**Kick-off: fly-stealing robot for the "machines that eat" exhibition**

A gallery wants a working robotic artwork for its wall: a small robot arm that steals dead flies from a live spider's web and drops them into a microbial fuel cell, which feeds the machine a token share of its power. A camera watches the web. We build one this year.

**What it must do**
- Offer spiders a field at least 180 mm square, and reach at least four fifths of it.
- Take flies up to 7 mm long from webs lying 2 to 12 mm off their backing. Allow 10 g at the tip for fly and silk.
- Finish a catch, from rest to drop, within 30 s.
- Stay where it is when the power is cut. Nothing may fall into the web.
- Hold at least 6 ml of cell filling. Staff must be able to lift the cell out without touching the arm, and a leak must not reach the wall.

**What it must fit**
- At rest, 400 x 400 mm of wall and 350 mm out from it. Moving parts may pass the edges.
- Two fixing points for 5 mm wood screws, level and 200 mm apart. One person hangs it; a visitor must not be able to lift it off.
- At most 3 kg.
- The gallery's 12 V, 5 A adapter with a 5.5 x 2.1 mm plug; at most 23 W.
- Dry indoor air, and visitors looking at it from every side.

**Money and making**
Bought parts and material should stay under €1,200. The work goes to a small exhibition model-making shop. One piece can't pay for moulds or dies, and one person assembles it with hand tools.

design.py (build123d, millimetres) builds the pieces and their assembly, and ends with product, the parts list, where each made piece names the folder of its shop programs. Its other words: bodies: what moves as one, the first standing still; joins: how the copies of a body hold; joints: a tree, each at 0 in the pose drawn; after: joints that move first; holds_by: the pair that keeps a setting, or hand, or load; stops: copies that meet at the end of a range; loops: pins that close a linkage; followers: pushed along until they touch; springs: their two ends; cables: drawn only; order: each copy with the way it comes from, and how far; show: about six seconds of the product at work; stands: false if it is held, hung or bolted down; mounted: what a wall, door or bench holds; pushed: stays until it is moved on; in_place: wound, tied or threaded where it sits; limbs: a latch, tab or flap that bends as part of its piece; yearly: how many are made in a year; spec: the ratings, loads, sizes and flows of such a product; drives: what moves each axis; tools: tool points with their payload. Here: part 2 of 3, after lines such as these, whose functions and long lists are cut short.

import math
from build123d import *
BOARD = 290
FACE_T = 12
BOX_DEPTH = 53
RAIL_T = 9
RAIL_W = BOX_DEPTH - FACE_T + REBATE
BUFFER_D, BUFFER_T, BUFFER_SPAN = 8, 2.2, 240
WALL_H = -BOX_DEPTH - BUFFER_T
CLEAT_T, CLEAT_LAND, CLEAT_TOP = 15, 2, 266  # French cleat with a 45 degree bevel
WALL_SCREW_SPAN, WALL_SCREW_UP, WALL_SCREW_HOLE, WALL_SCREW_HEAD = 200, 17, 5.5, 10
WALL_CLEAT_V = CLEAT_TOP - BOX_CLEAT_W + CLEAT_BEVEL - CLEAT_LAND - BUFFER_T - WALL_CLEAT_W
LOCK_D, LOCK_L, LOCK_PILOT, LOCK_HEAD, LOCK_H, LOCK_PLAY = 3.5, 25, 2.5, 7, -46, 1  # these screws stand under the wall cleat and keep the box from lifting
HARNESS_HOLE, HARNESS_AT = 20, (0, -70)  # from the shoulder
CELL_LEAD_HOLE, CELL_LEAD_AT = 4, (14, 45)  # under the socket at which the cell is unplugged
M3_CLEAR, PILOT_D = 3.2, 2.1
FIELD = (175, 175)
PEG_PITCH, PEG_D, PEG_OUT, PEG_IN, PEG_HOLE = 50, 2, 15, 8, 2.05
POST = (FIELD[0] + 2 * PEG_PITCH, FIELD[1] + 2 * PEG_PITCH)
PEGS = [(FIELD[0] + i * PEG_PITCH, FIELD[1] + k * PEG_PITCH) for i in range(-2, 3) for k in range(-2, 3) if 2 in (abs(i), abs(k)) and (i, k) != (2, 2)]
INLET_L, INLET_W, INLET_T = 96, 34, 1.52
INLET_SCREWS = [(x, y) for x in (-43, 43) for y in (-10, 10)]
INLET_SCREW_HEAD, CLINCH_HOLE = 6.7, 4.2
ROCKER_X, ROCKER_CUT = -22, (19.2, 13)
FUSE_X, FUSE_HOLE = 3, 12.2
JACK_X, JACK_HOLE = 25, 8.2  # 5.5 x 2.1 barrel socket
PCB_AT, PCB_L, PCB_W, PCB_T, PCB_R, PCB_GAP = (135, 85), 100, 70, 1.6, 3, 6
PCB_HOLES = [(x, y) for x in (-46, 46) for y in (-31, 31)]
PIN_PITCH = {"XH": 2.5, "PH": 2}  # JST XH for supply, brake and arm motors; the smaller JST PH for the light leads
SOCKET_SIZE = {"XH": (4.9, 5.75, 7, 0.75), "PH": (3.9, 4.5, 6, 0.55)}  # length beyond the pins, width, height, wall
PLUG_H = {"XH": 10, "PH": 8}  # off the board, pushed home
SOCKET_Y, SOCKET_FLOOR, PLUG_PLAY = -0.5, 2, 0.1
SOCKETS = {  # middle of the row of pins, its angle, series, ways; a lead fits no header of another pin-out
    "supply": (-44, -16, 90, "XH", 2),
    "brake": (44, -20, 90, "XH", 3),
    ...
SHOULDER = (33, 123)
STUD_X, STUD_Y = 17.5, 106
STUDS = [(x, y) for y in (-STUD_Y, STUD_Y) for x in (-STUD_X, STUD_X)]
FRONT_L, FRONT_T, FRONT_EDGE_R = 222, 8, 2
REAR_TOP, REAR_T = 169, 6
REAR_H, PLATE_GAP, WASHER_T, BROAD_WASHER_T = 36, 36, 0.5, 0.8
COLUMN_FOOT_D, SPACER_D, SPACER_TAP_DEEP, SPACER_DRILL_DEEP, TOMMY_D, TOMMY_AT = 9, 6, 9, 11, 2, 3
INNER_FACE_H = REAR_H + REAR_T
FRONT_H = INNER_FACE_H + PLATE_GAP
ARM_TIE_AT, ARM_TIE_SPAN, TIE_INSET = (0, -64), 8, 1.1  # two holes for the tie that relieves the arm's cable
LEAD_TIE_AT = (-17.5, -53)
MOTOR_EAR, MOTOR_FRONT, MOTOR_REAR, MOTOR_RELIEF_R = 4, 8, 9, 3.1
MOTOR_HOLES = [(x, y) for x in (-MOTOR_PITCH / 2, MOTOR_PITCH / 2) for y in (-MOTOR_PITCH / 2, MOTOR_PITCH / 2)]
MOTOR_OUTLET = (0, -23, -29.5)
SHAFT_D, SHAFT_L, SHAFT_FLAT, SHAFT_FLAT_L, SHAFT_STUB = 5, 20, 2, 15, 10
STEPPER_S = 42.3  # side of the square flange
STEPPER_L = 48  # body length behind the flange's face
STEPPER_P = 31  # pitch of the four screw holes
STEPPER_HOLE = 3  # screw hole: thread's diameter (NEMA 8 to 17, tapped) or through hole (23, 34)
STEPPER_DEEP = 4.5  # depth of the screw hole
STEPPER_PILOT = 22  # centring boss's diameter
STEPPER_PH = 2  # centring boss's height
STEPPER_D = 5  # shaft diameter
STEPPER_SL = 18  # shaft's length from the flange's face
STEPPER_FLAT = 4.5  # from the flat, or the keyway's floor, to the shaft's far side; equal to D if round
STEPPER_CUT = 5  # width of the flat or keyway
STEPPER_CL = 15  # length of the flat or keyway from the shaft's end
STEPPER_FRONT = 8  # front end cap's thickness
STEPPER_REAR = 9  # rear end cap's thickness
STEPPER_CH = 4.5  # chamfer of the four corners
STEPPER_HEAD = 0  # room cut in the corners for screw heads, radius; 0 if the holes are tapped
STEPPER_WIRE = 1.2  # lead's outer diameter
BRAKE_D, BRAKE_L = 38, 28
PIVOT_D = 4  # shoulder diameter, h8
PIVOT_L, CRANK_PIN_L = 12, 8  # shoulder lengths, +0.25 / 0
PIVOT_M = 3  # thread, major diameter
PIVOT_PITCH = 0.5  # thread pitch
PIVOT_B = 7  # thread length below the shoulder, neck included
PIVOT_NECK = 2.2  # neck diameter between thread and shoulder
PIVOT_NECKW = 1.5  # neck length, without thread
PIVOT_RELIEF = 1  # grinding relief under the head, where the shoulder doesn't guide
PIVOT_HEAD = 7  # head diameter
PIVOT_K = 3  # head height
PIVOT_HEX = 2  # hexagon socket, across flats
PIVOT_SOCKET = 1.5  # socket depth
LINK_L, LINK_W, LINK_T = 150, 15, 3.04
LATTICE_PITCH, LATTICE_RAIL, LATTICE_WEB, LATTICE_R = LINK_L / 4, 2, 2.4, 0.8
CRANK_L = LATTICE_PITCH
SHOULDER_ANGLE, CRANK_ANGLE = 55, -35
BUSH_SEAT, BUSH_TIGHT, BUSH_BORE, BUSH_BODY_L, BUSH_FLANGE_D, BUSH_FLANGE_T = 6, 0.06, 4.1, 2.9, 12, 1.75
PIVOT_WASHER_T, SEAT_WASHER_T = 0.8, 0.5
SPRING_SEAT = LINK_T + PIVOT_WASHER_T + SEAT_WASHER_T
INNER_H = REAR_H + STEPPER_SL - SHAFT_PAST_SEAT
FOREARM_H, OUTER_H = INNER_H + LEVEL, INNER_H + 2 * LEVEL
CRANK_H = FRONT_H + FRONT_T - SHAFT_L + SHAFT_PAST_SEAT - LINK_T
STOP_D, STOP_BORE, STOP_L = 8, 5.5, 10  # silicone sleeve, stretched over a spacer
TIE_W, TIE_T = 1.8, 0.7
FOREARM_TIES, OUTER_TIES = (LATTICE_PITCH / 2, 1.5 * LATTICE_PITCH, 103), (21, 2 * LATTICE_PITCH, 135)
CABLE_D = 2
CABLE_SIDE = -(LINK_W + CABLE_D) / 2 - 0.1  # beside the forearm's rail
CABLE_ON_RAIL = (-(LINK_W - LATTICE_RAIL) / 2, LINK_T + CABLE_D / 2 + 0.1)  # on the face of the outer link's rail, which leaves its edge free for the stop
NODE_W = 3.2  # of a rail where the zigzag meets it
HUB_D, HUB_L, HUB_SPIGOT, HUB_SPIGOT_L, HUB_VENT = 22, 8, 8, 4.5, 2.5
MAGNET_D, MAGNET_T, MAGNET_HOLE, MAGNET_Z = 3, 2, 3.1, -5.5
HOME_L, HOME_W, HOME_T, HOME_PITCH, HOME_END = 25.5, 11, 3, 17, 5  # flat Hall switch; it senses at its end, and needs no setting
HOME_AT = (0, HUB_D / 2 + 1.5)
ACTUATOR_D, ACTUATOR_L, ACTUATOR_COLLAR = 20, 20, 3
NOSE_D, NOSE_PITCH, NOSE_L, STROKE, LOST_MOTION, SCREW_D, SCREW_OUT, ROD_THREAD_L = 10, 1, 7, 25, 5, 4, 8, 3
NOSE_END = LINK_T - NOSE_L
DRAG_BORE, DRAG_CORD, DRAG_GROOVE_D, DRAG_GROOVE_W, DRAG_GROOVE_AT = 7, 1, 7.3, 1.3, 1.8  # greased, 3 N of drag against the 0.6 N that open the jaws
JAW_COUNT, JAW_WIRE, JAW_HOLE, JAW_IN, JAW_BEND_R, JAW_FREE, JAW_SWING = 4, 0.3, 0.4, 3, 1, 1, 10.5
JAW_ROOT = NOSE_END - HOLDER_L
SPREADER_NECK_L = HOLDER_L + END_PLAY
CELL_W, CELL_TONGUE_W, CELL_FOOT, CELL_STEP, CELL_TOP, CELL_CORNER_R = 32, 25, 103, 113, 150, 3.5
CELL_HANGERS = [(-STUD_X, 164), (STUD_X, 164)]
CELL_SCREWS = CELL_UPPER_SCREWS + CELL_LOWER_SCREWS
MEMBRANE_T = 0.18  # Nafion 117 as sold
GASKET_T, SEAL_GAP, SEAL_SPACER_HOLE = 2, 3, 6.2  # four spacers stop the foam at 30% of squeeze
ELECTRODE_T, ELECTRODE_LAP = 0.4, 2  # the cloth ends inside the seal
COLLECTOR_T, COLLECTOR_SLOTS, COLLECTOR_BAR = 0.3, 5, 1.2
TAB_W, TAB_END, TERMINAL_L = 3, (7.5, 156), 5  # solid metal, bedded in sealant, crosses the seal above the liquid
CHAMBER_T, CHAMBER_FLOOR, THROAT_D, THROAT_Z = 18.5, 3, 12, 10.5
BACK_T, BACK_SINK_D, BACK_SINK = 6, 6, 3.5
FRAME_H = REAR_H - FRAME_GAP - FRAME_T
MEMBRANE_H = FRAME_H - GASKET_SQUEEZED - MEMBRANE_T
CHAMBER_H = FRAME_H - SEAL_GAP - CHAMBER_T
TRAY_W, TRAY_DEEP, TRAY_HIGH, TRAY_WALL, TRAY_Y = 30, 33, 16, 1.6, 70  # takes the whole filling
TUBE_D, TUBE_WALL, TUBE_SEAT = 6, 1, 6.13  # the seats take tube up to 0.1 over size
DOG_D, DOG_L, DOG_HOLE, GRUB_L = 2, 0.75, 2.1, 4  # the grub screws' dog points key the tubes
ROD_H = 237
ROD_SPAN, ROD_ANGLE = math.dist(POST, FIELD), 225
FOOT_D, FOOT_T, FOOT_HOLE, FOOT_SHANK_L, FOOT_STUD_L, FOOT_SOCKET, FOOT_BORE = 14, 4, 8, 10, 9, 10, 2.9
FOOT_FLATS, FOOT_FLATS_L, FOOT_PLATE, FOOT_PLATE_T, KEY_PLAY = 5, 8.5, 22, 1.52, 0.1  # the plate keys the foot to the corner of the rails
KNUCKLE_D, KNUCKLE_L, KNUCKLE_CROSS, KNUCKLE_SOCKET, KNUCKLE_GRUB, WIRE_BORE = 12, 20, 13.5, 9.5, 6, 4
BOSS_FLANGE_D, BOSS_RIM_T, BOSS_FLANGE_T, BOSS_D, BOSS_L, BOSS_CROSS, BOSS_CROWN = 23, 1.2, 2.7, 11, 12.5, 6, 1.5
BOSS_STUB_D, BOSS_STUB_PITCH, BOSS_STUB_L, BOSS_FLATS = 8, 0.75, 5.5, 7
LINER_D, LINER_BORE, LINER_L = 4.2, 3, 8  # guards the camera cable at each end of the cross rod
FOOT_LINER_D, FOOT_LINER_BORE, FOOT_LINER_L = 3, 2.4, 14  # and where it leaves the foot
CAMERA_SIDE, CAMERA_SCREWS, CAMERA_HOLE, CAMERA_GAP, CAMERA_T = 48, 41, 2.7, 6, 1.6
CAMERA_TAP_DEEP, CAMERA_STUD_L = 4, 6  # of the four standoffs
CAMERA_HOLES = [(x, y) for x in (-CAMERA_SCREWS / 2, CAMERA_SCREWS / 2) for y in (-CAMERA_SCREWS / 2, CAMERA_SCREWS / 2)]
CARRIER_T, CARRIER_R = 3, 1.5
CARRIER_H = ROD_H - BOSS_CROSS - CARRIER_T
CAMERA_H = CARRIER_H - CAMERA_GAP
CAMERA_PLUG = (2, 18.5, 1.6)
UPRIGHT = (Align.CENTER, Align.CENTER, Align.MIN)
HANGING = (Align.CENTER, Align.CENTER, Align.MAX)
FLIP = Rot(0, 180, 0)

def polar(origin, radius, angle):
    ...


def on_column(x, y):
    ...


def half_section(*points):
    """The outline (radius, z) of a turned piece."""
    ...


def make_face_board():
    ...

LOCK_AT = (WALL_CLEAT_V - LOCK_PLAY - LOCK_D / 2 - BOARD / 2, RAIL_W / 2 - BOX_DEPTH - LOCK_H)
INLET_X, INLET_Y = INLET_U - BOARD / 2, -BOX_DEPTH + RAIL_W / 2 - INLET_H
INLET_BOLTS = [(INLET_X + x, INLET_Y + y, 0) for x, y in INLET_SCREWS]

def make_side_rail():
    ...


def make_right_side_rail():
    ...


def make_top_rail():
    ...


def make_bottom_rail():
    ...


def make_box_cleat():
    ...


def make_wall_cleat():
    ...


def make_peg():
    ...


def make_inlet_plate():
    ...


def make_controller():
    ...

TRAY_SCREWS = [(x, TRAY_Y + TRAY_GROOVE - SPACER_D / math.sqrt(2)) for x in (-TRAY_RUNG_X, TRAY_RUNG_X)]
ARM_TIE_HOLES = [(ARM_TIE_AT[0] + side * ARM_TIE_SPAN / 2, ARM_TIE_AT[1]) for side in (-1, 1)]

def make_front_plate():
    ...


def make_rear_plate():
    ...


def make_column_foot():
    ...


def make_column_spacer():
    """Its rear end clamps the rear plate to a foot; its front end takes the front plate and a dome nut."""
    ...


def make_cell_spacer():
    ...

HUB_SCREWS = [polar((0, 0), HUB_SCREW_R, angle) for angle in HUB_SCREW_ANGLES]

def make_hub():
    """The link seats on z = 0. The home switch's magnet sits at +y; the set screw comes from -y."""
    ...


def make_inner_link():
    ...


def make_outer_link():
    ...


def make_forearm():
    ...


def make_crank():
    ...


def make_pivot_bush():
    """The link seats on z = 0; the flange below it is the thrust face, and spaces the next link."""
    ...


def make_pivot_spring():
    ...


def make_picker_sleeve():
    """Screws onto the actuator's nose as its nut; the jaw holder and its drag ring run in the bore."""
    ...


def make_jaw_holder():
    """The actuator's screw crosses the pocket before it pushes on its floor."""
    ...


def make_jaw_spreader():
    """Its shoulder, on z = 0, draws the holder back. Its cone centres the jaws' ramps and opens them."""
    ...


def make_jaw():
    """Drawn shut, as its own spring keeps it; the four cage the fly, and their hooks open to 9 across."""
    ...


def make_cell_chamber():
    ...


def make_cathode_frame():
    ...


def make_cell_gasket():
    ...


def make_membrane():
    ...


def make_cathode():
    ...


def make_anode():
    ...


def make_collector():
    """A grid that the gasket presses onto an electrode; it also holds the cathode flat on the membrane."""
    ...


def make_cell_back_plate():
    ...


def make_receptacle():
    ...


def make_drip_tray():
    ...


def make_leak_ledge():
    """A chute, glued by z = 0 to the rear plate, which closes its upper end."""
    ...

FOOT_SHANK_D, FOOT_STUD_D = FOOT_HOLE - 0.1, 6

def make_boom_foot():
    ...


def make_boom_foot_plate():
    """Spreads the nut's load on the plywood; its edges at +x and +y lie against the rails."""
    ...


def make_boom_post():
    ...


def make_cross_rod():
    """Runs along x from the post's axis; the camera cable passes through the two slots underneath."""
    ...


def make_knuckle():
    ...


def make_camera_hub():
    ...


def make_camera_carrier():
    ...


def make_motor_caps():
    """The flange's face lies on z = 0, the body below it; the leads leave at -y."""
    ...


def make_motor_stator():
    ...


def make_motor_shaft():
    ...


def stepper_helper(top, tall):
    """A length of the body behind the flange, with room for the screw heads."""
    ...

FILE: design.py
def make_stepper_caps():
    with BuildPart() as caps:
        with Locations((0, 0, -STEPPER_FRONT / 2)):
            Box(STEPPER_S, STEPPER_S, STEPPER_FRONT)
        chamfer(caps.edges().filter_by(Axis.Z), STEPPER_CH)
        with Locations((0, 0, STEPPER_PH / 2)):
            Cylinder(STEPPER_PILOT / 2, STEPPER_PH)
        with Locations((0, 0, STEPPER_PH)):
            Hole(STEPPER_D / 2 + 0.1, STEPPER_PH + STEPPER_FRONT - 1)
            CounterBoreHole(STEPPER_D / 2 + 0.1, STEPPER_D * 0.9, 0.6, STEPPER_PH + 1)  # shallow recess in front of the bearing
        with Locations(*[(x, y, 0) for x in (-STEPPER_P / 2, STEPPER_P / 2) for y in (-STEPPER_P / 2, STEPPER_P / 2)]):
            Hole(STEPPER_HOLE / 2, STEPPER_DEEP)
        add(stepper_helper(STEPPER_REAR - STEPPER_L, STEPPER_REAR))
        with Locations((0, -STEPPER_S / 2, STEPPER_REAR * 0.6 - STEPPER_L)):
            Box(4 * STEPPER_WIRE + 1.5, 4, STEPPER_WIRE + 1.5, mode=Mode.SUBTRACT)  # where the leads come out
        if not STEPPER_HEAD:
            with Locations(*[(x, y, -STEPPER_L + 0.6) for x in (-STEPPER_P / 2, STEPPER_P / 2) for y in (-STEPPER_P / 2, STEPPER_P / 2)]):
                Cylinder((STEPPER_S - STEPPER_P) / 4, 1.2, mode=Mode.SUBTRACT)  # the case screws' heads lie in these
    return caps.part


def make_stepper_stator():
    return stepper_helper(-STEPPER_FRONT, STEPPER_L - STEPPER_FRONT - STEPPER_REAR)


def make_stepper_shaft():
    low = 1.2 - STEPPER_FRONT
    with BuildPart() as shaft:
        with Locations((0, 0, (STEPPER_SL + low) / 2)):
            Cylinder(STEPPER_D / 2, STEPPER_SL - low)
        chamfer(shaft.edges().group_by(Axis.Z)[-1], 0.06 * STEPPER_D)
        if STEPPER_FLAT < STEPPER_D:
            with Locations((0, STEPPER_FLAT - STEPPER_D / 2, STEPPER_SL - STEPPER_CL / 2)):
                Box(STEPPER_CUT, STEPPER_D, STEPPER_CL, align=(Align.CENTER, Align.MIN, Align.CENTER), mode=Mode.SUBTRACT)
    return shaft.part


def make_stepper_leads():
    with BuildPart() as leads:
        with Locations(*[Location((k * STEPPER_WIRE * 1.05, -STEPPER_S / 2 - 5, STEPPER_REAR * 0.6 - STEPPER_L), (90, 0, 0)) for k in (-1.5, -0.5, 0.5, 1.5)]):
            Cylinder(STEPPER_WIRE / 2, 14)
    return leads.part


def make_stepper_brake():
    with BuildPart() as brake:
        with Locations((0, 0, -STEPPER_L)):
            Cylinder(BRAKE_D / 2, BRAKE_L, align=HANGING)
        chamfer(brake.edges().group_by(Axis.Z)[0], 1)
    return brake.part


def make_home_switch():
    """Its sensing end lies on y = 0; the leads leave at the other."""
    with BuildPart() as switch:
        with BuildSketch():
            RectangleRounded(HOME_W, HOME_L, 1, align=(Align.CENTER, Align.MIN))
            with Locations((0, HOME_END), (0, HOME_END + HOME_PITCH)):
                Circle(M3_CLEAR / 2, mode=Mode.SUBTRACT)
        extrude(amount=HOME_T)
    return switch.part


ACTUATOR_TOP = LINK_T + ACTUATOR_L


def make_picker_actuator():
    with BuildPart() as body:
        with Locations((0, 0, LINK_T)):
            Cylinder(ACTUATOR_D / 2, ACTUATOR_L, align=UPRIGHT)
        fillet(body.edges().group_by(Axis.Z)[-1], 1)
        with BuildSketch(Plane.XY.offset(ACTUATOR_TOP)):  # seam of the end cap
            Circle(8.2)
            Circle(7.8, mode=Mode.SUBTRACT)
        extrude(amount=-0.3, mode=Mode.SUBTRACT)
        with Locations((0, 0, ACTUATOR_TOP)):
            Cylinder(5.5, ACTUATOR_COLLAR / 2, align=UPRIGHT)
            Cylinder(3.75, ACTUATOR_COLLAR, align=UPRIGHT)
        with Locations((0, 0, LINK_T)):
            Cylinder(NOSE_D / 2, NOSE_L, align=HANGING)  # M10 x 1
        Hole(SCREW_D / 2 + 0.05)
    return body.part


def make_picker_screw():
    """The actuator's lead screw, keyed in the nose against turning."""
    with BuildPart() as screw:
        with Locations((0, 0, NOSE_END)):
            Cylinder(SCREW_D / 2, ACTUATOR_TOP + ACTUATOR_COLLAR + SCREW_OUT - NOSE_END, align=UPRIGHT)
            Cylinder(2 / 2, ROD_THREAD_L, align=HANGING)  # M2
        chamfer(screw.edges().group_by(Axis.Z)[-1], 0.5)
    return screw.part


def make_vision_board():
    """Its back, with the processor, lies on z = 0 and faces the carrier; the sensor board stands below it on two headers."""
    with BuildPart() as board:
        with BuildSketch():
            Rectangle(CAMERA_SIDE, CAMERA_SIDE)
            with Locations(*CAMERA_HOLES):
                Circle(CAMERA_HOLE / 2, mode=Mode.SUBTRACT)
        extrude(amount=-CAMERA_T)
        with Locations((0, 0, -CAMERA_T - 6)):
            Box(32, 32, CAMERA_T, align=HANGING)
    return board.part


def make_vision_parts():
    with BuildPart() as parts:
        with Locations((2, -16)):
            Box(12, 10, 1.4, align=UPRIGHT)  # processor
        with Locations((13, 8)):
            Box(8, 10, 1.2, align=UPRIGHT)  # frame buffer
        with Locations((-20.5, 4), (-14.5, 7)):
            Box(2.5, 20, 2.5, align=UPRIGHT)  # headers
        with Locations((14.5, 21)):
            Box(5, 5, 2.5, align=UPRIGHT)
        with Locations((0, -13.5, -CAMERA_T), (0, 13.5, -CAMERA_T)):
            Box(25, 5, 6, align=HANGING)  # the sensor board's headers
        with Locations((0, 0, -2 * CAMERA_T - 6)):
            Box(17, 17, 6, align=HANGING)  # M12 x 0.5 lens holder
            Cylinder(6, 19, align=HANGING)
        with Locations((0, 0, -33)):
            Cylinder(7, 6, align=UPRIGHT)  # lens
            Cone(5.5, 2.5, 2, align=UPRIGHT, mode=Mode.SUBTRACT)
    return parts.part


def make_vision_chips():
    with BuildPart() as chips:
        with Locations((-9.5, -9)):
            with GridLocations(0, 3.6, 1, 7):
                Box(3.2, 1.6, 0.9, align=UPRIGHT)
        with Locations((-14.5, -10)):
            with GridLocations(0, 3, 1, 4):
                Box(2, 1.3, 0.7, align=UPRIGHT)
        with Locations((-6, 15)):
            with GridLocations(3.2, 0, 3, 1):
                Box(2, 1.3, 0.7, align=UPRIGHT)
    return chips.part


def make_vision_socket():
    with BuildPart() as socket:
        with Locations((*CAMERA_PLUG[:2], 0)):
            Box(14, 5, 4, align=(Align.CENTER, Align.MIN, Align.MIN))
        with Locations((CAMERA_PLUG[0], CAMERA_PLUG[1] + 3, 4)):
            with GridLocations(3, 0, 4, 1):
                Box(0.8, 3, 1, align=HANGING, mode=Mode.SUBTRACT)
    return socket.part


def make_vision_flex():
    """The polyimide lead to the sensor board, folded onto the back."""
    with BuildPart() as flex:
        with BuildSketch():
            Polygon((9, -24), (17.5, -24), (17.5, -17.3), (24, -17.3), (24, 0), (13.5, 0), (13.5, -18.5), (9, -18.5), align=None)
        extrude(amount=0.3)
    return flex.part


def make_socket(series, ways):
    """JST XH or PH header; its slotted wall keys the plug."""
    ends, width, height, wall = SOCKET_SIZE[series]
    row = (ways - 1) * PIN_PITCH[series]
    with BuildPart() as socket:
        with Locations((0, SOCKET_Y)):
            Box(row + ends, width, height, align=UPRIGHT)
        with Locations((0, SOCKET_Y, SOCKET_FLOOR)):
            Box(row + ends - 2 * wall, width - 2 * wall, height, align=UPRIGHT, mode=Mode.SUBTRACT)
        with Locations((0, SOCKET_Y + (width - wall) / 2, 3)):
            if series == "XH":
                with GridLocations(row, 0, 2, 1):
                    Box(1.4, 2 * wall, height, align=UPRIGHT, mode=Mode.SUBTRACT)
            else:
                Box(row - 1, 2 * wall, height, align=UPRIGHT, mode=Mode.SUBTRACT)
    return socket.part


def make_plug(series, ways):
    ends, width, _, wall = SOCKET_SIZE[series]
    row, height, inset = (ways - 1) * PIN_PITCH[series], PLUG_H[series], 2 * wall + PLUG_PLAY
    with BuildPart() as plug:
        with Locations((0, SOCKET_Y, SOCKET_FLOOR)):
            Box(row + ends - inset, width - inset, height - SOCKET_FLOOR, align=UPRIGHT)
        with Locations((0, SOCKET_Y, height)):
            Box(row + ends - PLUG_PLAY, width - inset, 1, align=HANGING)
        with Locations((0, SOCKET_Y + (width - inset) / 2, 3.5)):
            if series == "XH":
                with GridLocations(row, 0, 2, 1):
                    Box(1.2, 2 * wall, height - 3.5, align=UPRIGHT)
            else:
                Box(row - 1.2, 2 * wall, height - 3.5, align=UPRIGHT)
    return plug.part


ROCKER_TAGS, FUSE_TAGS, JACK_TAGS = ((0, 0, -20), (7, 0, -20)), ((-3.5, 0, -30), (3.5, 0, -30)), ((-2, 0, -13), (2, 0, -13))


def make_rocker_housing():
    with BuildPart() as housing:
        with BuildSketch():
            RectangleRounded(21, 15, 1)
        extrude(amount=2)
        Box(ROCKER_CUT[0] - 0.3, ROCKER_CUT[1] - 0.3, 12.5, align=HANGING)
        with BuildSketch(Plane.XZ):  # snap wedges
            Polygon((9.4, -INLET_T), (9.4, -8), (10.1, -INLET_T - 0.2), align=None)
            mirror(about=Plane.YZ)
        extrude(amount=2.8, both=True)
        with Locations((0, 0, -4.6)):
            Box(16.9, 11.3, 10, align=UPRIGHT, mode=Mode.SUBTRACT)
        with Locations(Location((0, 0, 1), (90, 0, 0))):
            Cylinder(0.65, 12.2, mode=Mode.SUBTRACT)
        with Locations(*ROCKER_TAGS):
            Box(0.8, 4.8, 7.5, align=UPRIGHT)
    return housing.part


def make_rocker():
    with BuildPart() as rocker:
        with BuildSketch(Plane.XZ):
            with Locations(Location((0, 1), -10)):
                Circle(8.3)
                Polygon((0, 1.3), (-8.3, 2.8), (-8.3, -2), (8.3, -2), (8.3, 2.8), align=None, mode=Mode.INTERSECT)
        extrude(amount=5.5, both=True)
        with Locations(Location((0, 0, 1), (90, 0, 0))):
            Cylinder(0.6, 12.1)
    return rocker.part


def make_fuse_holder():
    with BuildPart() as holder:
        Cylinder(7.25, 3, align=UPRIGHT)
        Cylinder(5, 7, align=UPRIGHT)
        with Locations((0, 0, 7)):
            Box(10, 1.2, 1.5, align=HANGING, mode=Mode.SUBTRACT)
        Cylinder(6, 10, align=HANGING)  # M12 x 1
        Cylinder(5, 25, align=HANGING)
        with Locations(*FUSE_TAGS):
            Box(0.5, 2.8, 5, align=UPRIGHT)
    return holder.part


def make_jack():
    with BuildPart() as jack:
        Cylinder(5, 2, align=UPRIGHT)
        Cylinder(4, 8, align=HANGING)  # M8 x 1
        Cylinder(3.25, 13, align=HANGING)
        with Locations((0, 0, 2)):
            Cylinder(2.8, 10, align=HANGING, mode=Mode.SUBTRACT)
            Cylinder(1, 10, align=HANGING)
    return jack.part


def make_electrode_terminal():
    """A flat splice, crimped on a collector's tab; its lead leaves at y = 0."""
    with BuildPart() as terminal:
        with BuildSketch(Plane.XZ):
            with Locations((0, COLLECTOR_T / 2)):
                RectangleRounded(TAB_W + 0.8, COLLECTOR_T + 0.8, 0.4)
                Rectangle(TAB_W, COLLECTOR_T, mode=Mode.SUBTRACT)
        extrude(amount=TERMINAL_L)
    return terminal.part


def make_tie(inner, outer, high):
    """A cable tie drawn round a bar and its cable: its loop spans y from outer to inner and z from 0 to high."""
    with BuildPart() as tie:
        with BuildSketch(Plane.YZ):
            with Locations(((inner + outer) / 2, high / 2)):
                RectangleRounded(inner - outer + 2 * TIE_T, high + 2 * TIE_T, TIE_T + 0.3)
                Rectangle(inner - outer, high, mode=Mode.SUBTRACT)
        extrude(amount=TIE_W / 2, both=True)
        with Locations((0, outer - TIE_T / 2, high / 2)):
            Box(3, 2, 3, align=(Align.CENTER, Align.MAX, Align.CENTER))
    return tie.part


# Standard parts


def make_ring(outer, bore, length):
    """Washers, spacers and sleeves."""
    with BuildPart() as ring:
        Cylinder(outer / 2, length, align=UPRIGHT)
        Hole(bore / 2)
    return ring.part


def make_screw(d, length, head, high, crown, key=0):
    """A screw with a round head: key across the flats of its socket, or else a cross recess."""
    with BuildPart() as screw:
        Cylinder(head / 2, high, align=UPRIGHT)
        fillet(screw.edges().group_by(Axis.Z)[-1], crown)
        Cylinder(d / 2, length, align=HANGING)
        chamfer(screw.edges().group_by(Axis.Z)[0], 0.12 * d)
        with BuildSketch(Plane.XY.offset(high)):
            if key:
                RegularPolygon(key / 2, 6, major_radius=False)
            else:
                Rectangle(0.55 * head, 0.14 * head)
                Rectangle(0.14 * head, 0.55 * head)
        extrude(amount=-0.55 * high, mode=Mode.SUBTRACT)
    return screw.part


def make_tapping_screw(length):
    blank = make_screw(2.9, length - 2.3, 5.5, 2.4, 1.2)
    with BuildPart() as screw:
        add(blank)
        with Locations((0, 0, -length)):
            Cone(0.3, 1.45, 2.3, align=UPRIGHT)
    return screw.part


def make_wood_screw(d, length):
    section = half_section((0, 0), (0, -length), (0.2, -length), (d / 2, 1.2 * d - length), (d / 2, -d / 2), (d, 0))
    with BuildPart() as screw:
        revolve(section, Axis.Z)
        Box(d, 0.2 * d, 0.4 * d, align=HANGING, mode=Mode.SUBTRACT)
        Box(0.2 * d, d, 0.4 * d, align=HANGING, mode=Mode.SUBTRACT)
    return screw.part


def make_countersunk_screw(length):
    section = half_section((0, 0), (0, -length), (1.2, -length), (1.5, 0.3 - length), (1.5, 1.5 - INLET_SCREW_HEAD / 2), (INLET_SCREW_HEAD / 2, 0))
    with BuildPart() as screw:
        revolve(section, Axis.Z)
        with BuildSketch():
            RegularPolygon(1, 6, major_radius=False)
        extrude(amount=-1.3, mode=Mode.SUBTRACT)
    return screw.part


def make_grub_screw(length):
    with BuildPart() as screw:
        Cylinder(3 / 2, length, align=HANGING)
        chamfer(screw.edges().group_by(Axis.Z)[0], 0.35)
        with BuildSketch():
            RegularPolygon(1.5 / 2, 6, major_radius=False)
        extrude(amount=-0.39 * length, mode=Mode.SUBTRACT)
    return screw.part


def make_dog_screw():
    blank = make_grub_screw(GRUB_L - DOG_L)
    with BuildPart() as screw:
        add(blank)
        with Locations((0, 0, -GRUB_L)):
            Cylinder(DOG_D / 2, DOG_L, align=UPRIGHT)
    return screw.part


def make_drag_ring():
    with BuildPart() as ring:
        Torus((DRAG_BORE + DRAG_CORD) / 2, DRAG_CORD / 2)
    return ring.part


def make_magnet():
    with BuildPart() as magnet:
        Cylinder(MAGNET_D / 2, MAGNET_T, align=UPRIGHT)
        chamfer(magnet.edges().filter_by(GeomType.CIRCLE), 0.15)
    return magnet.part


def make_pivot_screw(length):
    down = (Align.CENTER, Align.CENTER, Align.MAX)
    with BuildPart() as screw:
        with Locations((0, 0, length + PIVOT_K)):
            Cylinder(PIVOT_HEAD / 2, PIVOT_K, align=down)
        chamfer(screw.edges().group_by(Axis.Z)[-1], 0.04 * PIVOT_HEAD)
        with BuildSketch(Plane.XY.offset(length + PIVOT_K)):
            RegularPolygon(PIVOT_HEX / 2, 6, major_radius=False)
        extrude(amount=-PIVOT_SOCKET, mode=Mode.SUBTRACT)
        with Locations((0, 0, length)):
            Cylinder(0.47 * PIVOT_D, PIVOT_RELIEF, align=down)
        with Locations((0, 0, length - PIVOT_RELIEF)):
            Cylinder(PIVOT_D / 2, length - PIVOT_RELIEF, align=down)  # the ground shoulder
        chamfer(screw.edges().group_by(Axis.Z)[0], 0.03 * PIVOT_D)
        Cylinder(PIVOT_NECK / 2, PIVOT_NECKW, align=down)
        with Locations((0, 0, -PIVOT_NECKW)):
            Cylinder(PIVOT_M / 2, PIVOT_B - PIVOT_NECKW, align=down)  # the thread, at its major diameter
        chamfer(screw.edges().group_by(Axis.Z)[0], 0.6 * PIVOT_PITCH)
    return screw.part


def make_nut(d, flats, high, collar=0, dome=0):
    with BuildPart() as nut:
        with BuildSketch():
            RegularPolygon(flats / 2, 6, major_radius=False)
        extrude(amount=high)
        if collar:
            Cylinder(0.47 * flats, collar, align=UPRIGHT)
            fillet(nut.edges().group_by(Axis.Z)[-1], dome or 0.4)
        Cylinder(d / 2, collar - dome if dome else max(high, collar), align=UPRIGHT, mode=Mode.SUBTRACT)
    return nut.part


def make_camera_spacer():
    blank = make_nut(2.5, 4.5, CAMERA_GAP)
    with BuildPart() as spacer:
        add(blank)
        with Locations((0, 0, CAMERA_GAP - CAMERA_TAP_DEEP)):
            Cylinder(2.5 / 2, CAMERA_GAP - CAMERA_TAP_DEEP + CAMERA_STUD_L, align=HANGING)  # M2.5
    return spacer.part


def make_clinch_nut():
    with BuildPart() as nut:
        Cylinder(6.3 / 2, 1.5, align=UPRIGHT)
        Cylinder(CLINCH_HOLE / 2, 0.9, align=HANGING)
        Hole(3 / 2)
    return nut.part


def make_round_nut(d, outer, high):
    with BuildPart() as nut:
        Cylinder(outer / 2, high, align=UPRIGHT)
        chamfer(nut.edges().group_by(Axis.Z)[-1], 0.3)
        Hole(d / 2)
        with Locations((0, 0, high)):
            Box(outer, 0.45 * high + 0.3, 0.4 * high, align=HANGING, mode=Mode.SUBTRACT)
    return nut.part


def make_buffer():
    with BuildPart() as buffer:
        Cone(0.42 * BUFFER_D, BUFFER_D / 2, BUFFER_T, align=HANGING)
    return buffer.part


# Places

WALL = Plane.XZ.location
ELBOW = polar(SHOULDER, LINK_L, SHOULDER_ANGLE)
CRANK_PIN = polar(SHOULDER, CRANK_L, CRANK_ANGLE)
TAIL = polar(ELBOW, CRANK_L, CRANK_ANGLE)


def at(place, h, angle=0):
    return WALL * Location((*place, h), angle)


def column(x, y, h):
    return at(on_column(x, y), h)


INNER = at(SHOULDER, INNER_H, SHOULDER_ANGLE)
FOREARM = at(TAIL, FOREARM_H, CRANK_ANGLE + 180)
OUTER = at(CRANK_PIN, OUTER_H, SHOULDER_ANGLE)
CRANK = at(SHOULDER, CRANK_H, CRANK_ANGLE)
PICKER = FOREARM * Pos(LINK_L, 0)
PIVOTS = [at(ELBOW, FOREARM_H), at(TAIL, OUTER_H), at(CRANK_PIN, CRANK_H)]  # on the back of the bushed link
SPRUNG, CRANK_PIN_SEAT = PIVOTS[:2], at(CRANK_PIN, OUTER_H + LINK_T)
REAR_MOTOR, FRONT_MOTOR = column(0, 0, REAR_H), column(0, 0, FRONT_H + FRONT_T) * FLIP
HUBS = [column(0, 0, INNER_H), column(0, 0, CRANK_H + LINK_T) * FLIP]
HOMES = [face * Pos(HOME_AT) for face in (column(0, 0, INNER_FACE_H), column(0, 0, FRONT_H) * FLIP)]
JAWS = [PICKER * Location((0, 0, JAW_ROOT), 360 * k / JAW_COUNT) for k in range(JAW_COUNT)]
CATHODE, ANODE = column(0, 0, MEMBRANE_H + MEMBRANE_T), column(0, 0, MEMBRANE_H - COLLECTOR_T - ELECTRODE_T)
COLLECTORS = [CATHODE * Pos(0, 0, ELECTRODE_T + COLLECTOR_T) * FLIP, ANODE * Pos(0, 0, ELECTRODE_T)]
TERMINALS = [place * Pos(TAB_END) for place in COLLECTORS]
CELL_SOCKET = column(*CELL_LEAD_AT, 0)
RAIL_H = RAIL_W / 2 - BOX_DEPTH
LEFT_RAIL = at((0, BOARD / 2), RAIL_H, 90) * Rot(90, 0, 0)
RIGHT_RAIL = at((BOARD, BOARD / 2), RAIL_H, 90) * Rot(-90, 0, 0)
BOTTOM_RAIL = at((BOARD / 2, 0), RAIL_H) * Rot(-90, 0, 0)
INLET = BOTTOM_RAIL * Pos(INLET_X, INLET_Y, RAIL_T)
ROCKER, FUSE, JACK = (INLET * Pos(x, 0) * Rot(180, 0, 0) for x in (ROCKER_X, FUSE_X, JACK_X))
PCB = at(PCB_AT, -FACE_T - PCB_GAP) * FLIP
PLUGS = {name: PCB * Location((x, y, PCB_T), angle) for name, (x, y, angle, series, ways) in SOCKETS.items()}
WALL_CLEAT = at((BOARD / 2, WALL_CLEAT_V), WALL_H + CLEAT_T) * FLIP
KNUCKLE = at(POST, ROD_H - KNUCKLE_CROSS, ROD_ANGLE)
CROSS_ROD = at(POST, ROD_H, ROD_ANGLE)
CAMERA_HUB = at(FIELD, ROD_H - BOSS_CROSS, ROD_ANGLE)
CAMERA = at(FIELD, CAMERA_H)


def on_rail(x):
    """Where a tie stands on the outer link, with its head toward the room."""
    return OUTER * Pos(x, -LINK_W / 2) * Rot(-90, 0, 0)


if __name__ == "__main__":
    buffer, peg, foot, spacer, cell_spacer = make_buffer(), make_peg(), make_column_foot(), make_column_spacer(), make_cell_spacer()
    hub, magnet, switch, bush, spring, jaw = make_hub(), make_magnet(), make_home_switch(), make_pivot_bush(), make_pivot_spring(), make_jaw()
    gasket, collector, terminal, seal_spacer = make_cell_gasket(), make_collector(), make_electrode_terminal(), make_ring(6, 3.2, SEAL_GAP)
    washer, broad_washer, dome_nut = make_ring(7, 3.2, WASHER_T), make_ring(9, 3.2, BROAD_WASHER_T), make_nut(3, 5.5, 2.4, 6, 2.4)
    pivot_screw, lock_nut = make_pivot_screw(PIVOT_L), make_nut(3, 5.5, 2.4, 4)
    pivot_washer, seat_washer = make_ring(9, 4.3, PIVOT_WASHER_T), make_ring(8, 4.3, SEAT_WASHER_T)
    motor_screw, hanger_screw, cell_screw = (make_screw(3, length, 5.5, 3, 0.3, 2.5) for length in (10, 12, 30))
    hub_screw, foot_screw = (make_screw(3, length, 5.7, 1.65, 1.4, 2) for length in (8, 20))
    camera_screw, camera_nut = make_screw(2.5, 6, 5, 2.1, 1.1), make_nut(2.5, 5, 2, 2.75)
    set_screw, grub_screw, wall_screw, lock_screw = make_grub_screw(8), make_dog_screw(), make_wood_screw(5, 50), make_wood_screw(LOCK_D, LOCK_L)
    inlet_screw, pcb_screw = make_countersunk_screw(12), make_tapping_screw(16)
    pcb_spacer, camera_spacer, stop_sleeve = make_ring(6, 3.2, PCB_GAP), make_camera_spacer(), make_ring(STOP_D, STOP_BORE, STOP_L)
    node_tie, rail_tie = (make_tie(wide - LINK_W / 2, CABLE_SIDE - CABLE_D / 2 - 0.1, LINK_T) for wide in (NODE_W, LATTICE_RAIL))
    face_node_tie, face_tie = (make_tie(0, -CABLE_ON_RAIL[1] - CABLE_D / 2 - 0.1, wide) for wide in (NODE_W, LATTICE_RAIL))
    clinch_nut, liner = make_clinch_nut(), make_ring(LINER_D, LINER_BORE, LINER_L)
    socket_2, plug_2, home_socket, home_plug = make_socket("XH", 2), make_plug("XH", 2), make_socket("PH", 3), make_plug("PH", 3)

    assembly = Compound(children=[
        WALL * make_face_board(),  # Face board-1
        LEFT_RAIL * make_side_rail(),  # Side rail-1
        RIGHT_RAIL * make_right_side_rail(),  # Right side rail-1
        *[rail * Pos(LOCK_AT[0], side * LOCK_AT[1]) * FLIP * lock_screw for rail, side in ((RIGHT_RAIL, 1), (LEFT_RAIL, -1))],  # Lock screw
        at((BOARD / 2, BOARD), RAIL_H) * Rot(90, 0, 0) * make_top_rail(),  # Top rail-1
        BOTTOM_RAIL * make_bottom_rail(),  # Bottom rail-1
        at((BOARD / 2, CLEAT_TOP), -BOX_DEPTH, 180) * make_box_cleat(),  # Box cleat-1
        WALL_CLEAT * make_wall_cleat(),  # Wall cleat-1
        *[WALL_CLEAT * Pos(side * WALL_SCREW_SPAN / 2, WALL_SCREW_UP) * FLIP * wall_screw for side in (-1, 1)],  # Wall screw
        *[at(((BOARD + side * BUFFER_SPAN) / 2, RAIL_T / 2), -BOX_DEPTH) * buffer for side in (-1, 1)],  # Buffer
        *[at(place, -PEG_IN) * peg for place in PEGS],  # Peg

        INLET * make_inlet_plate(),  # Inlet plate-1
        *[BOTTOM_RAIL * Pos(place) * FLIP * inlet_screw for place in INLET_BOLTS],  # Inlet screw
        *[INLET * Pos(x, y, INLET_T) * clinch_nut for x, y in INLET_SCREWS],  # Inlet nut
        ROCKER * make_rocker_housing(),  # Power switch-1
        ROCKER * make_rocker(),  # Power switch rocker-1
        FUSE * make_fuse_holder(),  # Fuse holder-1
        INLET * Pos(FUSE_X, 0, INLET_T) * make_round_nut(12, 16, 3),  # Fuse holder nut-1
        JACK * make_jack(),  # Supply socket-1
        INLET * Pos(JACK_X, 0, INLET_T) * make_nut(8, 13, 4),  # Supply socket nut-1
        PCB * make_controller(),  # Controller-1
        *[PCB * Pos(x, y, -PCB_GAP) * pcb_spacer for x, y in PCB_HOLES],  # Controller spacer
        *[PCB * Pos(x, y, PCB_T) * pcb_screw for x, y in PCB_HOLES],  # Controller screw
        *[place * socket_2 for place in (PLUGS["supply"], CELL_SOCKET)],  # Two-way header
        *[place * plug_2 for place in (PLUGS["supply"], CELL_SOCKET)],  # Two-way plug
        PLUGS["brake"] * make_socket("XH", 3),  # Three-way header-1
        PLUGS["brake"] * make_plug("XH", 3),  # Three-way plug-1
        PLUGS["shoulder"] * make_socket("XH", 4),  # Four-way header-1
        PLUGS["shoulder"] * make_plug("XH", 4),  # Four-way plug-1
        PLUGS["crank"] * make_socket("XH", 6),  # Six-way header-1
        PLUGS["crank"] * make_plug("XH", 6),  # Six-way plug-1
        PLUGS["cell"] * make_socket("PH", 2),  # Small two-way header-1
        PLUGS["cell"] * make_plug("PH", 2),  # Small two-way plug-1
        *[PLUGS[name] * home_socket for name in ("shoulder home", "crank home")],  # Small three-way header
        *[PLUGS[name] * home_plug for name in ("shoulder home", "crank home")],  # Small three-way plug
        PLUGS["picker"] * make_socket("PH", 4),  # Small four-way header-1
        PLUGS["picker"] * make_plug("PH", 4),  # Small four-way plug-1
        PLUGS["camera"] * make_socket("PH", 5),  # Small five-way header-1
        PLUGS["camera"] * make_plug("PH", 5),  # Small five-way plug-1

        *[column(x, y, 0) * foot for x, y in STUDS],  # Column foot
        *[column(x, y, -FACE_T) * FLIP * broad_washer for x, y in STUDS],  # Foot washer
        *[column(x, y, -FACE_T - BROAD_WASHER_T) * FLIP * foot_screw for x, y in STUDS],  # Foot screw
        *[column(x, y, INNER_FACE_H + WASHER_T) * spacer for x, y in STUDS],  # Column spacer

        *[column(x, y, h) * washer for h in (INNER_FACE_H, FRONT_H - WASHER_T, FRONT_H + FRONT_T) for x, y in STUDS],  # Stud washer
        *[column(x, y, FRONT_H + FRONT_T + WASHER_T) * dome_nut for x, y in STUDS],  # Dome nut
        column(0, 0, REAR_H) * make_rear_plate(),  # Rear plate-1
        column(0, 0, REAR_H) * FLIP * make_leak_ledge(),  # Leak ledge-1
        column(0, 0, FRONT_H) * make_front_plate(),  # Front plate-1
        REAR_MOTOR * make_stepper_caps(),  # Rear motor caps-1
        REAR_MOTOR * make_stepper_stator(),  # Rear motor stator-1
        REAR_MOTOR * Rot(0, 0, 180) * make_stepper_shaft(),  # Rear motor shaft-1
        REAR_MOTOR * make_stepper_leads(),  # Rear motor leads-1
        REAR_MOTOR * make_stepper_brake(),  # Rear motor brake-1
        FRONT_MOTOR * make_motor_caps(),  # Front motor caps-1
        FRONT_MOTOR * make_motor_stator(),  # Front motor stator-1
        FRONT_MOTOR * make_motor_shaft(),  # Front motor shaft-1
        *[face * Pos(x, y) * motor_screw for face in (column(0, 0, INNER_FACE_H), column(0, 0, FRONT_H + FRONT_T + MOTOR_EAR)) for x, y in MOTOR_HOLES],  # Motor screw
        *[place * switch for place in HOMES],  # Home switch
        *[place * Pos(0, HOME_END + y, HOME_T) * hub_screw for place in HOMES for y in (0, HOME_PITCH)],  # Home switch screw
        column(*LEAD_TIE_AT, REAR_H) * Rot(0, 0, -90) * make_tie(-TIE_INSET, -9, REAR_T),  # Lead tie-1
        column(*ARM_TIE_HOLES[1], INNER_FACE_H) * Pos(-TIE_INSET, 0) * Rot(0, 0, 90) * Rot(-90, 0, 0) * make_tie(REAR_T, -CABLE_D - 0.2, ARM_TIE_SPAN - 2 * TIE_INSET),  # Relief tie-1

        *[place * hub for place in HUBS],  # Hub
        *[place * Location((0, HUB_D / 2 - MAGNET_T, MAGNET_Z), (-90, 0, 0)) * magnet for place in HUBS],  # Home magnet
        *[place * Pos(0, -SHAFT_FLAT - 8, -HUB_L / 2) * Rot(90, 0, 0) * set_screw for place in HUBS],  # Set screw
        *[place * Pos(x, y, LINK_T) * hub_screw for place in HUBS for x, y in HUB_SCREWS],  # Hub screw
        INNER * make_inner_link(),  # Inner link-1
        FOREARM * make_forearm(),  # Forearm-1
        OUTER * make_outer_link(),  # Outer link-1
        CRANK * make_crank(),  # Crank-1
        *[place * bush for place in PIVOTS],  # Pivot bush
        *[place * Pos(0, 0, LINK_T) * pivot_washer for place in PIVOTS],  # Pivot washer
        *[place * Pos(0, 0, LINK_T + PIVOT_WASHER_T) * seat_washer for place in SPRUNG],  # Spring seat
        *[place * Pos(0, 0, SPRING_SEAT) * spring for place in SPRUNG],  # Pivot spring
        *[place * Pos(0, 0, -BUSH_FLANGE_T) * pivot_screw for place in SPRUNG],  # Pivot screw
        CRANK_PIN_SEAT * pivot_washer,  # Pivot washer-4
        CRANK_PIN_SEAT * make_pivot_screw(CRANK_PIN_L),  # Crank pin-1
        *[at(place, h) * FLIP * lock_nut for place, h in ((ELBOW, INNER_H), (TAIL, FOREARM_H), (CRANK_PIN, OUTER_H))],  # Pivot nut
        INNER * Pos(CRANK_L, 0, LINK_T) * make_ring(SPACER_D, 3, STOP_L),  # Stop post-1
        INNER * Pos(CRANK_L, 0) * FLIP * hub_screw,  # Stop post screw-1
        INNER * Pos(CRANK_L, 0, LINK_T) * stop_sleeve,  # Stop sleeve-1
        column(STUD_X, STUD_Y, INNER_H + (LINK_T - STOP_L) / 2) * stop_sleeve,  # Stop sleeve-2
        column(STUD_X, -STUD_Y, OUTER_H + (LINK_T - STOP_L) / 2) * stop_sleeve,  # Stop sleeve-3
        *[FOREARM * Pos(x, 0) * node_tie for x in FOREARM_TIES[:2]],  # Node tie
        FOREARM * Pos(FOREARM_TIES[2], 0) * rail_tie,  # Rail tie-1
        on_rail(OUTER_TIES[1]) * face_node_tie,  # Face node tie-1
        *[on_rail(x) * face_tie for x in OUTER_TIES[::2]],  # Face tie

        PICKER * make_picker_actuator(),  # Picker actuator-1
        PICKER * make_picker_screw(),  # Picker screw-1
        PICKER * make_picker_sleeve(),  # Picker sleeve-1
        PICKER * Pos(0, 0, NOSE_END) * make_jaw_holder(),  # Jaw holder-1
        PICKER * Pos(0, 0, NOSE_END - DRAG_GROOVE_AT - DRAG_GROOVE_W / 2) * make_drag_ring(),  # Drag ring-1
        PICKER * Location((0, 0, NOSE_END - SPREADER_NECK_L), 180 / JAW_COUNT) * make_jaw_spreader(),  # Jaw spreader-1
        *[place * jaw for place in JAWS],  # Jaw

        column(0, 0, FRAME_H) * make_cathode_frame(),  # Cathode frame-1
        *[column(0, 0, h) * gasket for h in (MEMBRANE_H + MEMBRANE_T, MEMBRANE_H - GASKET_T)],  # Cell gasket
        *[column(x, y, FRAME_H - SEAL_GAP) * seal_spacer for x, y in CELL_SCREWS],  # Seal spacer
        column(0, 0, MEMBRANE_H) * make_membrane(),  # Membrane-1
        CATHODE * make_cathode(),  # Cathode-1
        ANODE * make_anode(),  # Anode-1
        *[place * collector for place in COLLECTORS],  # Collector
        *[place * terminal for place in TERMINALS],  # Electrode terminal
        column(0, 0, CHAMBER_H) * make_cell_chamber(),  # Cell chamber-1
        column(0, CELL_TOP, CHAMBER_H + THROAT_Z) * Rot(-90, 0, 0) * make_receptacle(),  # Receptacle-1
        column(0, 0, CHAMBER_H - BACK_T) * make_cell_back_plate(),  # Cell back plate-1
        *[column(x, y, CHAMBER_H - BACK_T + BACK_SINK) * FLIP * cell_screw for x, y in CELL_SCREWS],  # Cell screw
        *[column(x, y, CHAMBER_H) * cell_spacer for x, y in CELL_HANGERS + TRAY_SCREWS],  # Cell spacer
        *[column(x, y, CHAMBER_H - BACK_T + BACK_SINK) * FLIP * motor_screw for x, y in CELL_HANGERS],  # Cell spacer screw
        *[column(x, y, INNER_FACE_H) * hanger_screw for x, y in CELL_HANGERS],  # Hanger screw
        column(0, TRAY_Y, REAR_H / 2) * Rot(-90, 0, 0) * make_drip_tray(),  # Drip tray-1
        *[column(x, y, INNER_FACE_H) * hanger_screw for x, y in TRAY_SCREWS],  # Tray screw

        at(POST, 0) * make_boom_foot(),  # Boom foot-1
        at(POST, -FACE_T - FOOT_PLATE_T) * make_boom_foot_plate(),  # Boom foot plate-1
        at(POST, -FACE_T - FOOT_PLATE_T) * FLIP * make_round_nut(FOOT_STUD_D, 11, 5),  # Boom foot nut-1
        at(POST, FOOT_T - FOOT_SOCKET - FOOT_LINER_L) * make_ring(FOOT_LINER_D, FOOT_LINER_BORE, FOOT_LINER_L),  # Foot liner-1
        at(POST, FOOT_T - FOOT_SOCKET, ROD_ANGLE) * make_boom_post(),  # Boom post-1
        KNUCKLE * make_knuckle(),  # Knuckle-1
        CROSS_ROD * make_cross_rod(),  # Cross rod-1
        CAMERA_HUB * make_camera_hub(),  # Camera hub-1
        KNUCKLE * Pos(DOG_L - GRUB_L - TUBE_D / 2, 0, KNUCKLE_GRUB) * Rot(0, -90, 0) * grub_screw,  # Grub screw-1
        *[at(place, ROD_H + TUBE_D / 2 + GRUB_L - DOG_L) * grub_screw for place in (POST, FIELD)],  # Grub screw
        *[place * Pos(0, 0, -TUBE_D / 2 - LINER_L) * liner for place in (CAMERA_HUB * Pos(0, 0, BOSS_CROSS), CROSS_ROD)],  # Cable liner
        at(FIELD, CARRIER_H) * make_camera_carrier(),  # Camera carrier-1
        at(FIELD, CARRIER_H) * FLIP * make_round_nut(BOSS_STUB_D, 11, 2),  # Camera hub nut-1
        *[CAMERA * Pos(x, y) * camera_spacer for x, y in CAMERA_HOLES],  # Camera spacer
        *[CAMERA * Pos(x, y, CAMERA_GAP + CARRIER_T) * camera_screw for x, y in CAMERA_HOLES],  # Camera screw
        *[CAMERA * Pos(x, y, -CAMERA_T) * FLIP * camera_nut for x, y in CAMERA_HOLES],  # Camera nut
        CAMERA * make_vision_board(),  # Vision board-1
        CAMERA * make_vision_parts(),  # Vision board lens and chips-1
        CAMERA * make_vision_chips(),  # Vision board passives-1
        CAMERA * make_vision_socket(),  # Vision board socket-1
        CAMERA * make_vision_flex(),  # Vision board flex-1
    ])


# Product

ROOM, BACK, UP, DOWN = [0, -1, 0], [0, 1, 0], [0, 0, 1], [0, 0, -1]


def point(place, x=0, y=0, z=0):
    return [round(value, 3) for value in (place * Pos(x, y, z)).position]


def way(place, x, y, z):
    return [round(value, 4) for value in ((place * Pos(x, y, z)).position - place.position).normalized()]


def copies(name, *numbers):
    return [f"{name}-{number}" for number in numbers]


def every(name, count):
    return copies(name, *range(1, count + 1))


def put(names, direction, travel):
    return {"put": names if isinstance(names, list) else [names], "from": direction, "travel": travel}


def thread(male, d, pitch, start, end):
    return {"male": male, "d": d, "pitch": pitch, "from": list(start), "to": list(end)}


def tapped(d, pitch, places, z0, z1):
    return [thread(False, d, pitch, (x, y, z0), (x, y, z1)) for x, y in places]


def made(name, material, finish, **more):
    return {name: {"folder": name.lower().replace(" ", "_"), "material": material, "finish": finish, **more}}


def bought(name, sold_as, finish="stainless steel", material=None, grams=None, **more):
    return {name: {"bought": sold_as, "finish": finish, **({"material": material, "grams": grams} if material else {}), **more}}


def spot(place, x, y, z, heading=None, body="frame"):
    """A point on a cable's way; without a heading it follows its neighbours."""
    return body, Vector(point(place, x, y, z)), heading and Vector(way(place, *heading))


def headed(spots):
    chords = [(b[1] - a[1]).normalized() for a, b in zip(spots, spots[1:])]
    return [(body, where, heading or (before + after).normalized()) for (body, where, heading), before, after in zip(spots, chords[:1] + chords, chords + chords[-1:])]


def cable(d, colour, spots):
    return {"d": d, "finish": f"{colour} plastic", "through": [[body, [round(v, 2) for v in where], [round(v, 3) for v in heading]] for body, where, heading in headed(spots)]}


def loom(d, colours, starts, spots, ends, loose=(), before=()):
    """Wires from their own terminals to their own pins, lying side by side along one way; they spread at its loose points, and may go ways of their own before it."""
    spots = headed([starts[0], *spots, ends[0]])[1:-1]
    radius, across, wires = 0.53 * d / math.sin(math.pi / len(colours)), Vector(0.3, 1, 0.2), [[] for _ in colours]
    for index, (body, where, heading) in enumerate(spots):
        across = (across - heading * across.dot(heading)).normalized()
        for k, wire in enumerate(wires):
            wire.append((body, where + across.rotate(Axis((0, 0, 0), heading), 360 * k / len(colours)) * radius * (2.5 if index in loose else 1), heading))
    return [cable(d, colour, [start, *own, *wire, end]) for colour, start, own, wire, end in zip(colours, starts, before or [()] * len(colours), wires, ends)]


def contacts(place, series, ways):
    return [spot(place, (k - (ways - 1) / 2) * PIN_PITCH[series], SOCKET_Y, PLUG_H[series], (0, 0, -1)) for k in range(ways)]


def pins(name):
    return contacts(PLUGS[name], *SOCKETS[name][3:])


def over(name, height=12):
    """The last point of a loom, above its plug; a sheathed cable ends on the plug itself."""
    return spot(PLUGS[name], 0, SOCKET_Y, PLUG_H[SOCKETS[name][3]] + height, (0, 0, -1))


def into_box(x, y):
    """Through the harness hole, in a lane of its own."""
    return [spot(COLUMN, HARNESS_AT[0] + x, HARNESS_AT[1] + y, h, (0, 0, -1)) for h in (2, -FACE_T - 2)]


def behind(u, v, h, heading=None):
    return spot(WALL, u, v, h, heading)


def home_leads(home):
    return [spot(home, x, HOME_L, HOME_T / 2, (0, 1, 0)) for x in (-0.6, 0.6)]


def along_forearm(x, y, z=LINK_T / 2, heading=None):
    return spot(FOREARM, x, y, z, heading, "forearm")


def along_outer(x, y, heading=None):
    return spot(OUTER, x, y, CABLE_ON_RAIL[1], heading, "outer link")


def beside_cell(side):
    """From a terminal down the side of the cell and round the column's foot."""
    return [spot(COLUMN, side * x, y, h) for x, y, h in ((13, 160, 26), (17.2, 152, 19), (17.2, 126, 14), (23.3, 106, 14))]


COLUMN = column(0, 0, 0)
BACKWARD, SPLICE = (-1, 0, 0), (34, 24)
HOME_COLOURS = ("yellow", "green")
FRONT_LEADS = [spot(FRONT_MOTOR, MOTOR_OUTLET[0] + 1.3 * (k - 2.5), *MOTOR_OUTLET[1:], (0, -1, 0)) for k in range(6)]
REAR_LEADS = [spot(REAR_MOTOR, 1.05 * STEPPER_WIRE * (k - 1.5), -STEPPER_S / 2 - 12, 0.6 * STEPPER_REAR - STEPPER_L, (0, -1, 0)) for k in range(4)]
BRAKE_LEADS = [spot(REAR_MOTOR, BRAKE_D / 2, y, -STEPPER_L - BRAKE_L / 2, (1, 0, 0)) for y in (-0.6, 0.6)]
CELL_LEADS = [spot(place, 0, 0, COLLECTOR_T / 2, (0, 1, 0)) for place in TERMINALS]
PICKER_LEADS = {"red": (0.4, 0.4), "black": (0.4, -0.4), "#102010": (-0.4, 0.4), "#101828": (-0.4, -0.4)}  # colour and lane; two more lie beside the red and the black

# Rails: 12 V from a 5 A adapter, through the slow 2 A fuse, which that adapter can blow, the rocker switch and diode D3, which blocks a reversed supply.
# The rocker is also the stop: it cuts every drive, the brake closes, and the arm stays where it is. All together draw 1.9 A, for the half minute of a catch.
# 5 V, 0.5 A from the converter U1 for the microcontroller A1, the drivers' logic, the home switches and the camera (0.2 A).
# Shoulder motor (2 A peak a phase): driver A2, sold with a heat sink, header J2, four leads. Its brake (0.33 A to open): transistor Q1 with diode D1, J9, two leads.
# Crank motor (1 A peak a phase): driver A3, J3, six leads; the centre taps stay open.
# Picker actuator (0.14 A a phase, which it bears for good): driver A4, J4, the four cores of the arm cable. Home switches: inputs on J5 and J6, yellow and green leads.
# Camera: serial port on J8, four cores through the boom; their contacts go into the plug after threading.
# Fuel cell (0.5 V, 0.25 mW): by its socket behind the column to J7; the harvester A5 charges C5 to 5.25 V, which feeds the 5 V rail through D4. The adapter gives the rest.
# Plugs: J1, J9, J2 and J3 are XH with 2, 3, 4 and 6 ways; J7, J5 and J6, J4 and J8 are PH with 2, 3, 4 and 5. The last way of J5, J6, J8 and J9 stays empty.
CABLES = [
    cable(1.6, "red", [spot(JACK, *JACK_TAGS[0], (0, 0, -1)), spot(JACK, -3, 0, -29), spot(FUSE, 12, 0, -38.5, (-1, 0, 0)), spot(FUSE, *FUSE_TAGS[1], (0, 0, 1))]),
    cable(1.6, "red", [spot(FUSE, *FUSE_TAGS[0], (0, 0, -1)), spot(FUSE, -10.7, 0, -37.5, (-1, 0, 0)), spot(ROCKER, 7, 0, -30, (0, 0, 1)), spot(ROCKER, *ROCKER_TAGS[1], (0, 0, 1))]),
    cable(1.6, "red", [spot(ROCKER, *ROCKER_TAGS[0], (0, 0, -1)), behind(194, 50, -38), behind(186, 65, -42), pins("supply")[0]]),
    cable(1.6, "black", [spot(JACK, *JACK_TAGS[1], (0, 0, -1)), behind(242, 52, -36), behind(215, 68, -42), behind(189, 70.5, -41), pins("supply")[1]]),
    *loom(STEPPER_WIRE, ("black", "green", "red", "blue"), REAR_LEADS,
          [spot(COLUMN, 0, -40, -14, (0, 0, -1)), behind(40, 86, -32), behind(62, 94, -46), behind(82, 99, -49), over("shoulder")], pins("shoulder")),
    *loom(1.1, ("black", "#202020", "green", "red", "white", "blue"), FRONT_LEADS,
          [spot(COLUMN, -10, -29, 115.5), spot(COLUMN, -22, -26, 114), spot(COLUMN, -35, -23, 106), spot(COLUMN, -44, -20, 93), spot(COLUMN, -48, -23, 74), spot(COLUMN, -45, -35, 53),
           spot(COLUMN, -33, -41, 41), spot(COLUMN, -24.3, -52, 39, (0, -1, 0)), spot(COLUMN, -23.5, -63, 33), spot(COLUMN, -12, -71, 20), *into_box(-4, -3),
           behind(42, 58, -36), behind(66, 72, -47), behind(82, 79, -49), over("crank")], pins("crank"), loose=range(2, 7)),
    *loom(1.1, HOME_COLOURS, home_leads(HOMES[0]),
          [spot(COLUMN, -6, 44, 45), spot(COLUMN, -16, 32, 46), spot(COLUMN, -26, 11, 46), spot(COLUMN, -29, -5, 44), spot(COLUMN, -27, -17, 38), spot(COLUMN, -22, -28, 30),
           spot(COLUMN, -9, -54, 16), *into_box(-4.5, 4), behind(30, 70, -36), behind(44, 100, -46), behind(68, 112, -47), behind(92, 116, -49), over("shoulder home")], pins("shoulder home")),
    *loom(1.1, HOME_COLOURS, home_leads(HOMES[1]),
          [spot(COLUMN, -4, 47, 71), spot(COLUMN, -9, 47, 54), spot(COLUMN, -18, 35, 44), spot(COLUMN, -28.5, 12, 44.5), spot(COLUMN, -31.5, -5, 44), spot(COLUMN, -29, -19, 40), spot(COLUMN, -22, -31, 32),
           spot(COLUMN, -6, -54, 19), *into_box(-0.8, 6.5), behind(33, 72, -34), behind(44, 105, -43), behind(68, 118, -45), behind(102, 120, -49), over("crank home")], pins("crank home")),
    *loom(1.1, ("red", "black"), BRAKE_LEADS, [behind(64, 114, -29), behind(72, 84, -38), behind(82, 68, -46), over("brake")], pins("brake")),
    *loom(1.1, ("red", "black"), CELL_LEADS, [spot(COLUMN, 19, 82, 20), spot(COLUMN, 18, 60, 24), spot(CELL_SOCKET, 0, SOCKET_Y, PLUG_H["XH"] + 6, (0, 0, -1))], contacts(CELL_SOCKET, "XH", 2),
          before=([*beside_cell(-1), spot(COLUMN, -14, 95, 16), spot(COLUMN, 8, 93, 18)], beside_cell(1))),
    *loom(1.1, ("red", "black"), [spot(CELL_SOCKET, x, 0, 0, (0, 0, -1)) for x in (-0.7, 0.7)],
          [spot(CELL_SOCKET, 0, 0, -FACE_T - 2, (0, 0, -1)), behind(62, 160, -32), behind(100, 134, -46), behind(117, 121, -49), over("cell")], pins("cell")),
    *[cable(0.7, colour, [along_forearm(LINK_L - 9.5, -3 + lane, 8 + level, (-1, -1.5, 0)), along_forearm(133, lane - 12.3, 9 + level), along_forearm(126.5, lane - 20.5, 9 + level, (-1, 0, -0.2)),
                          along_forearm(115, lane - 12.5, 4 + level), *[along_forearm(x, CABLE_SIDE + lane, LINK_T / 2 + level, BACKWARD) for x in (FOREARM_TIES[2], FOREARM_TIES[1])],
                          along_forearm(SPLICE[0], lane - 10, LINK_T / 2 + level, BACKWARD)])
      for colour, (lane, level) in PICKER_LEADS.items()],
    cable(3.2, "black", [along_forearm(x, -10, heading=BACKWARD) for x in SPLICE]),  # sleeve over the splice
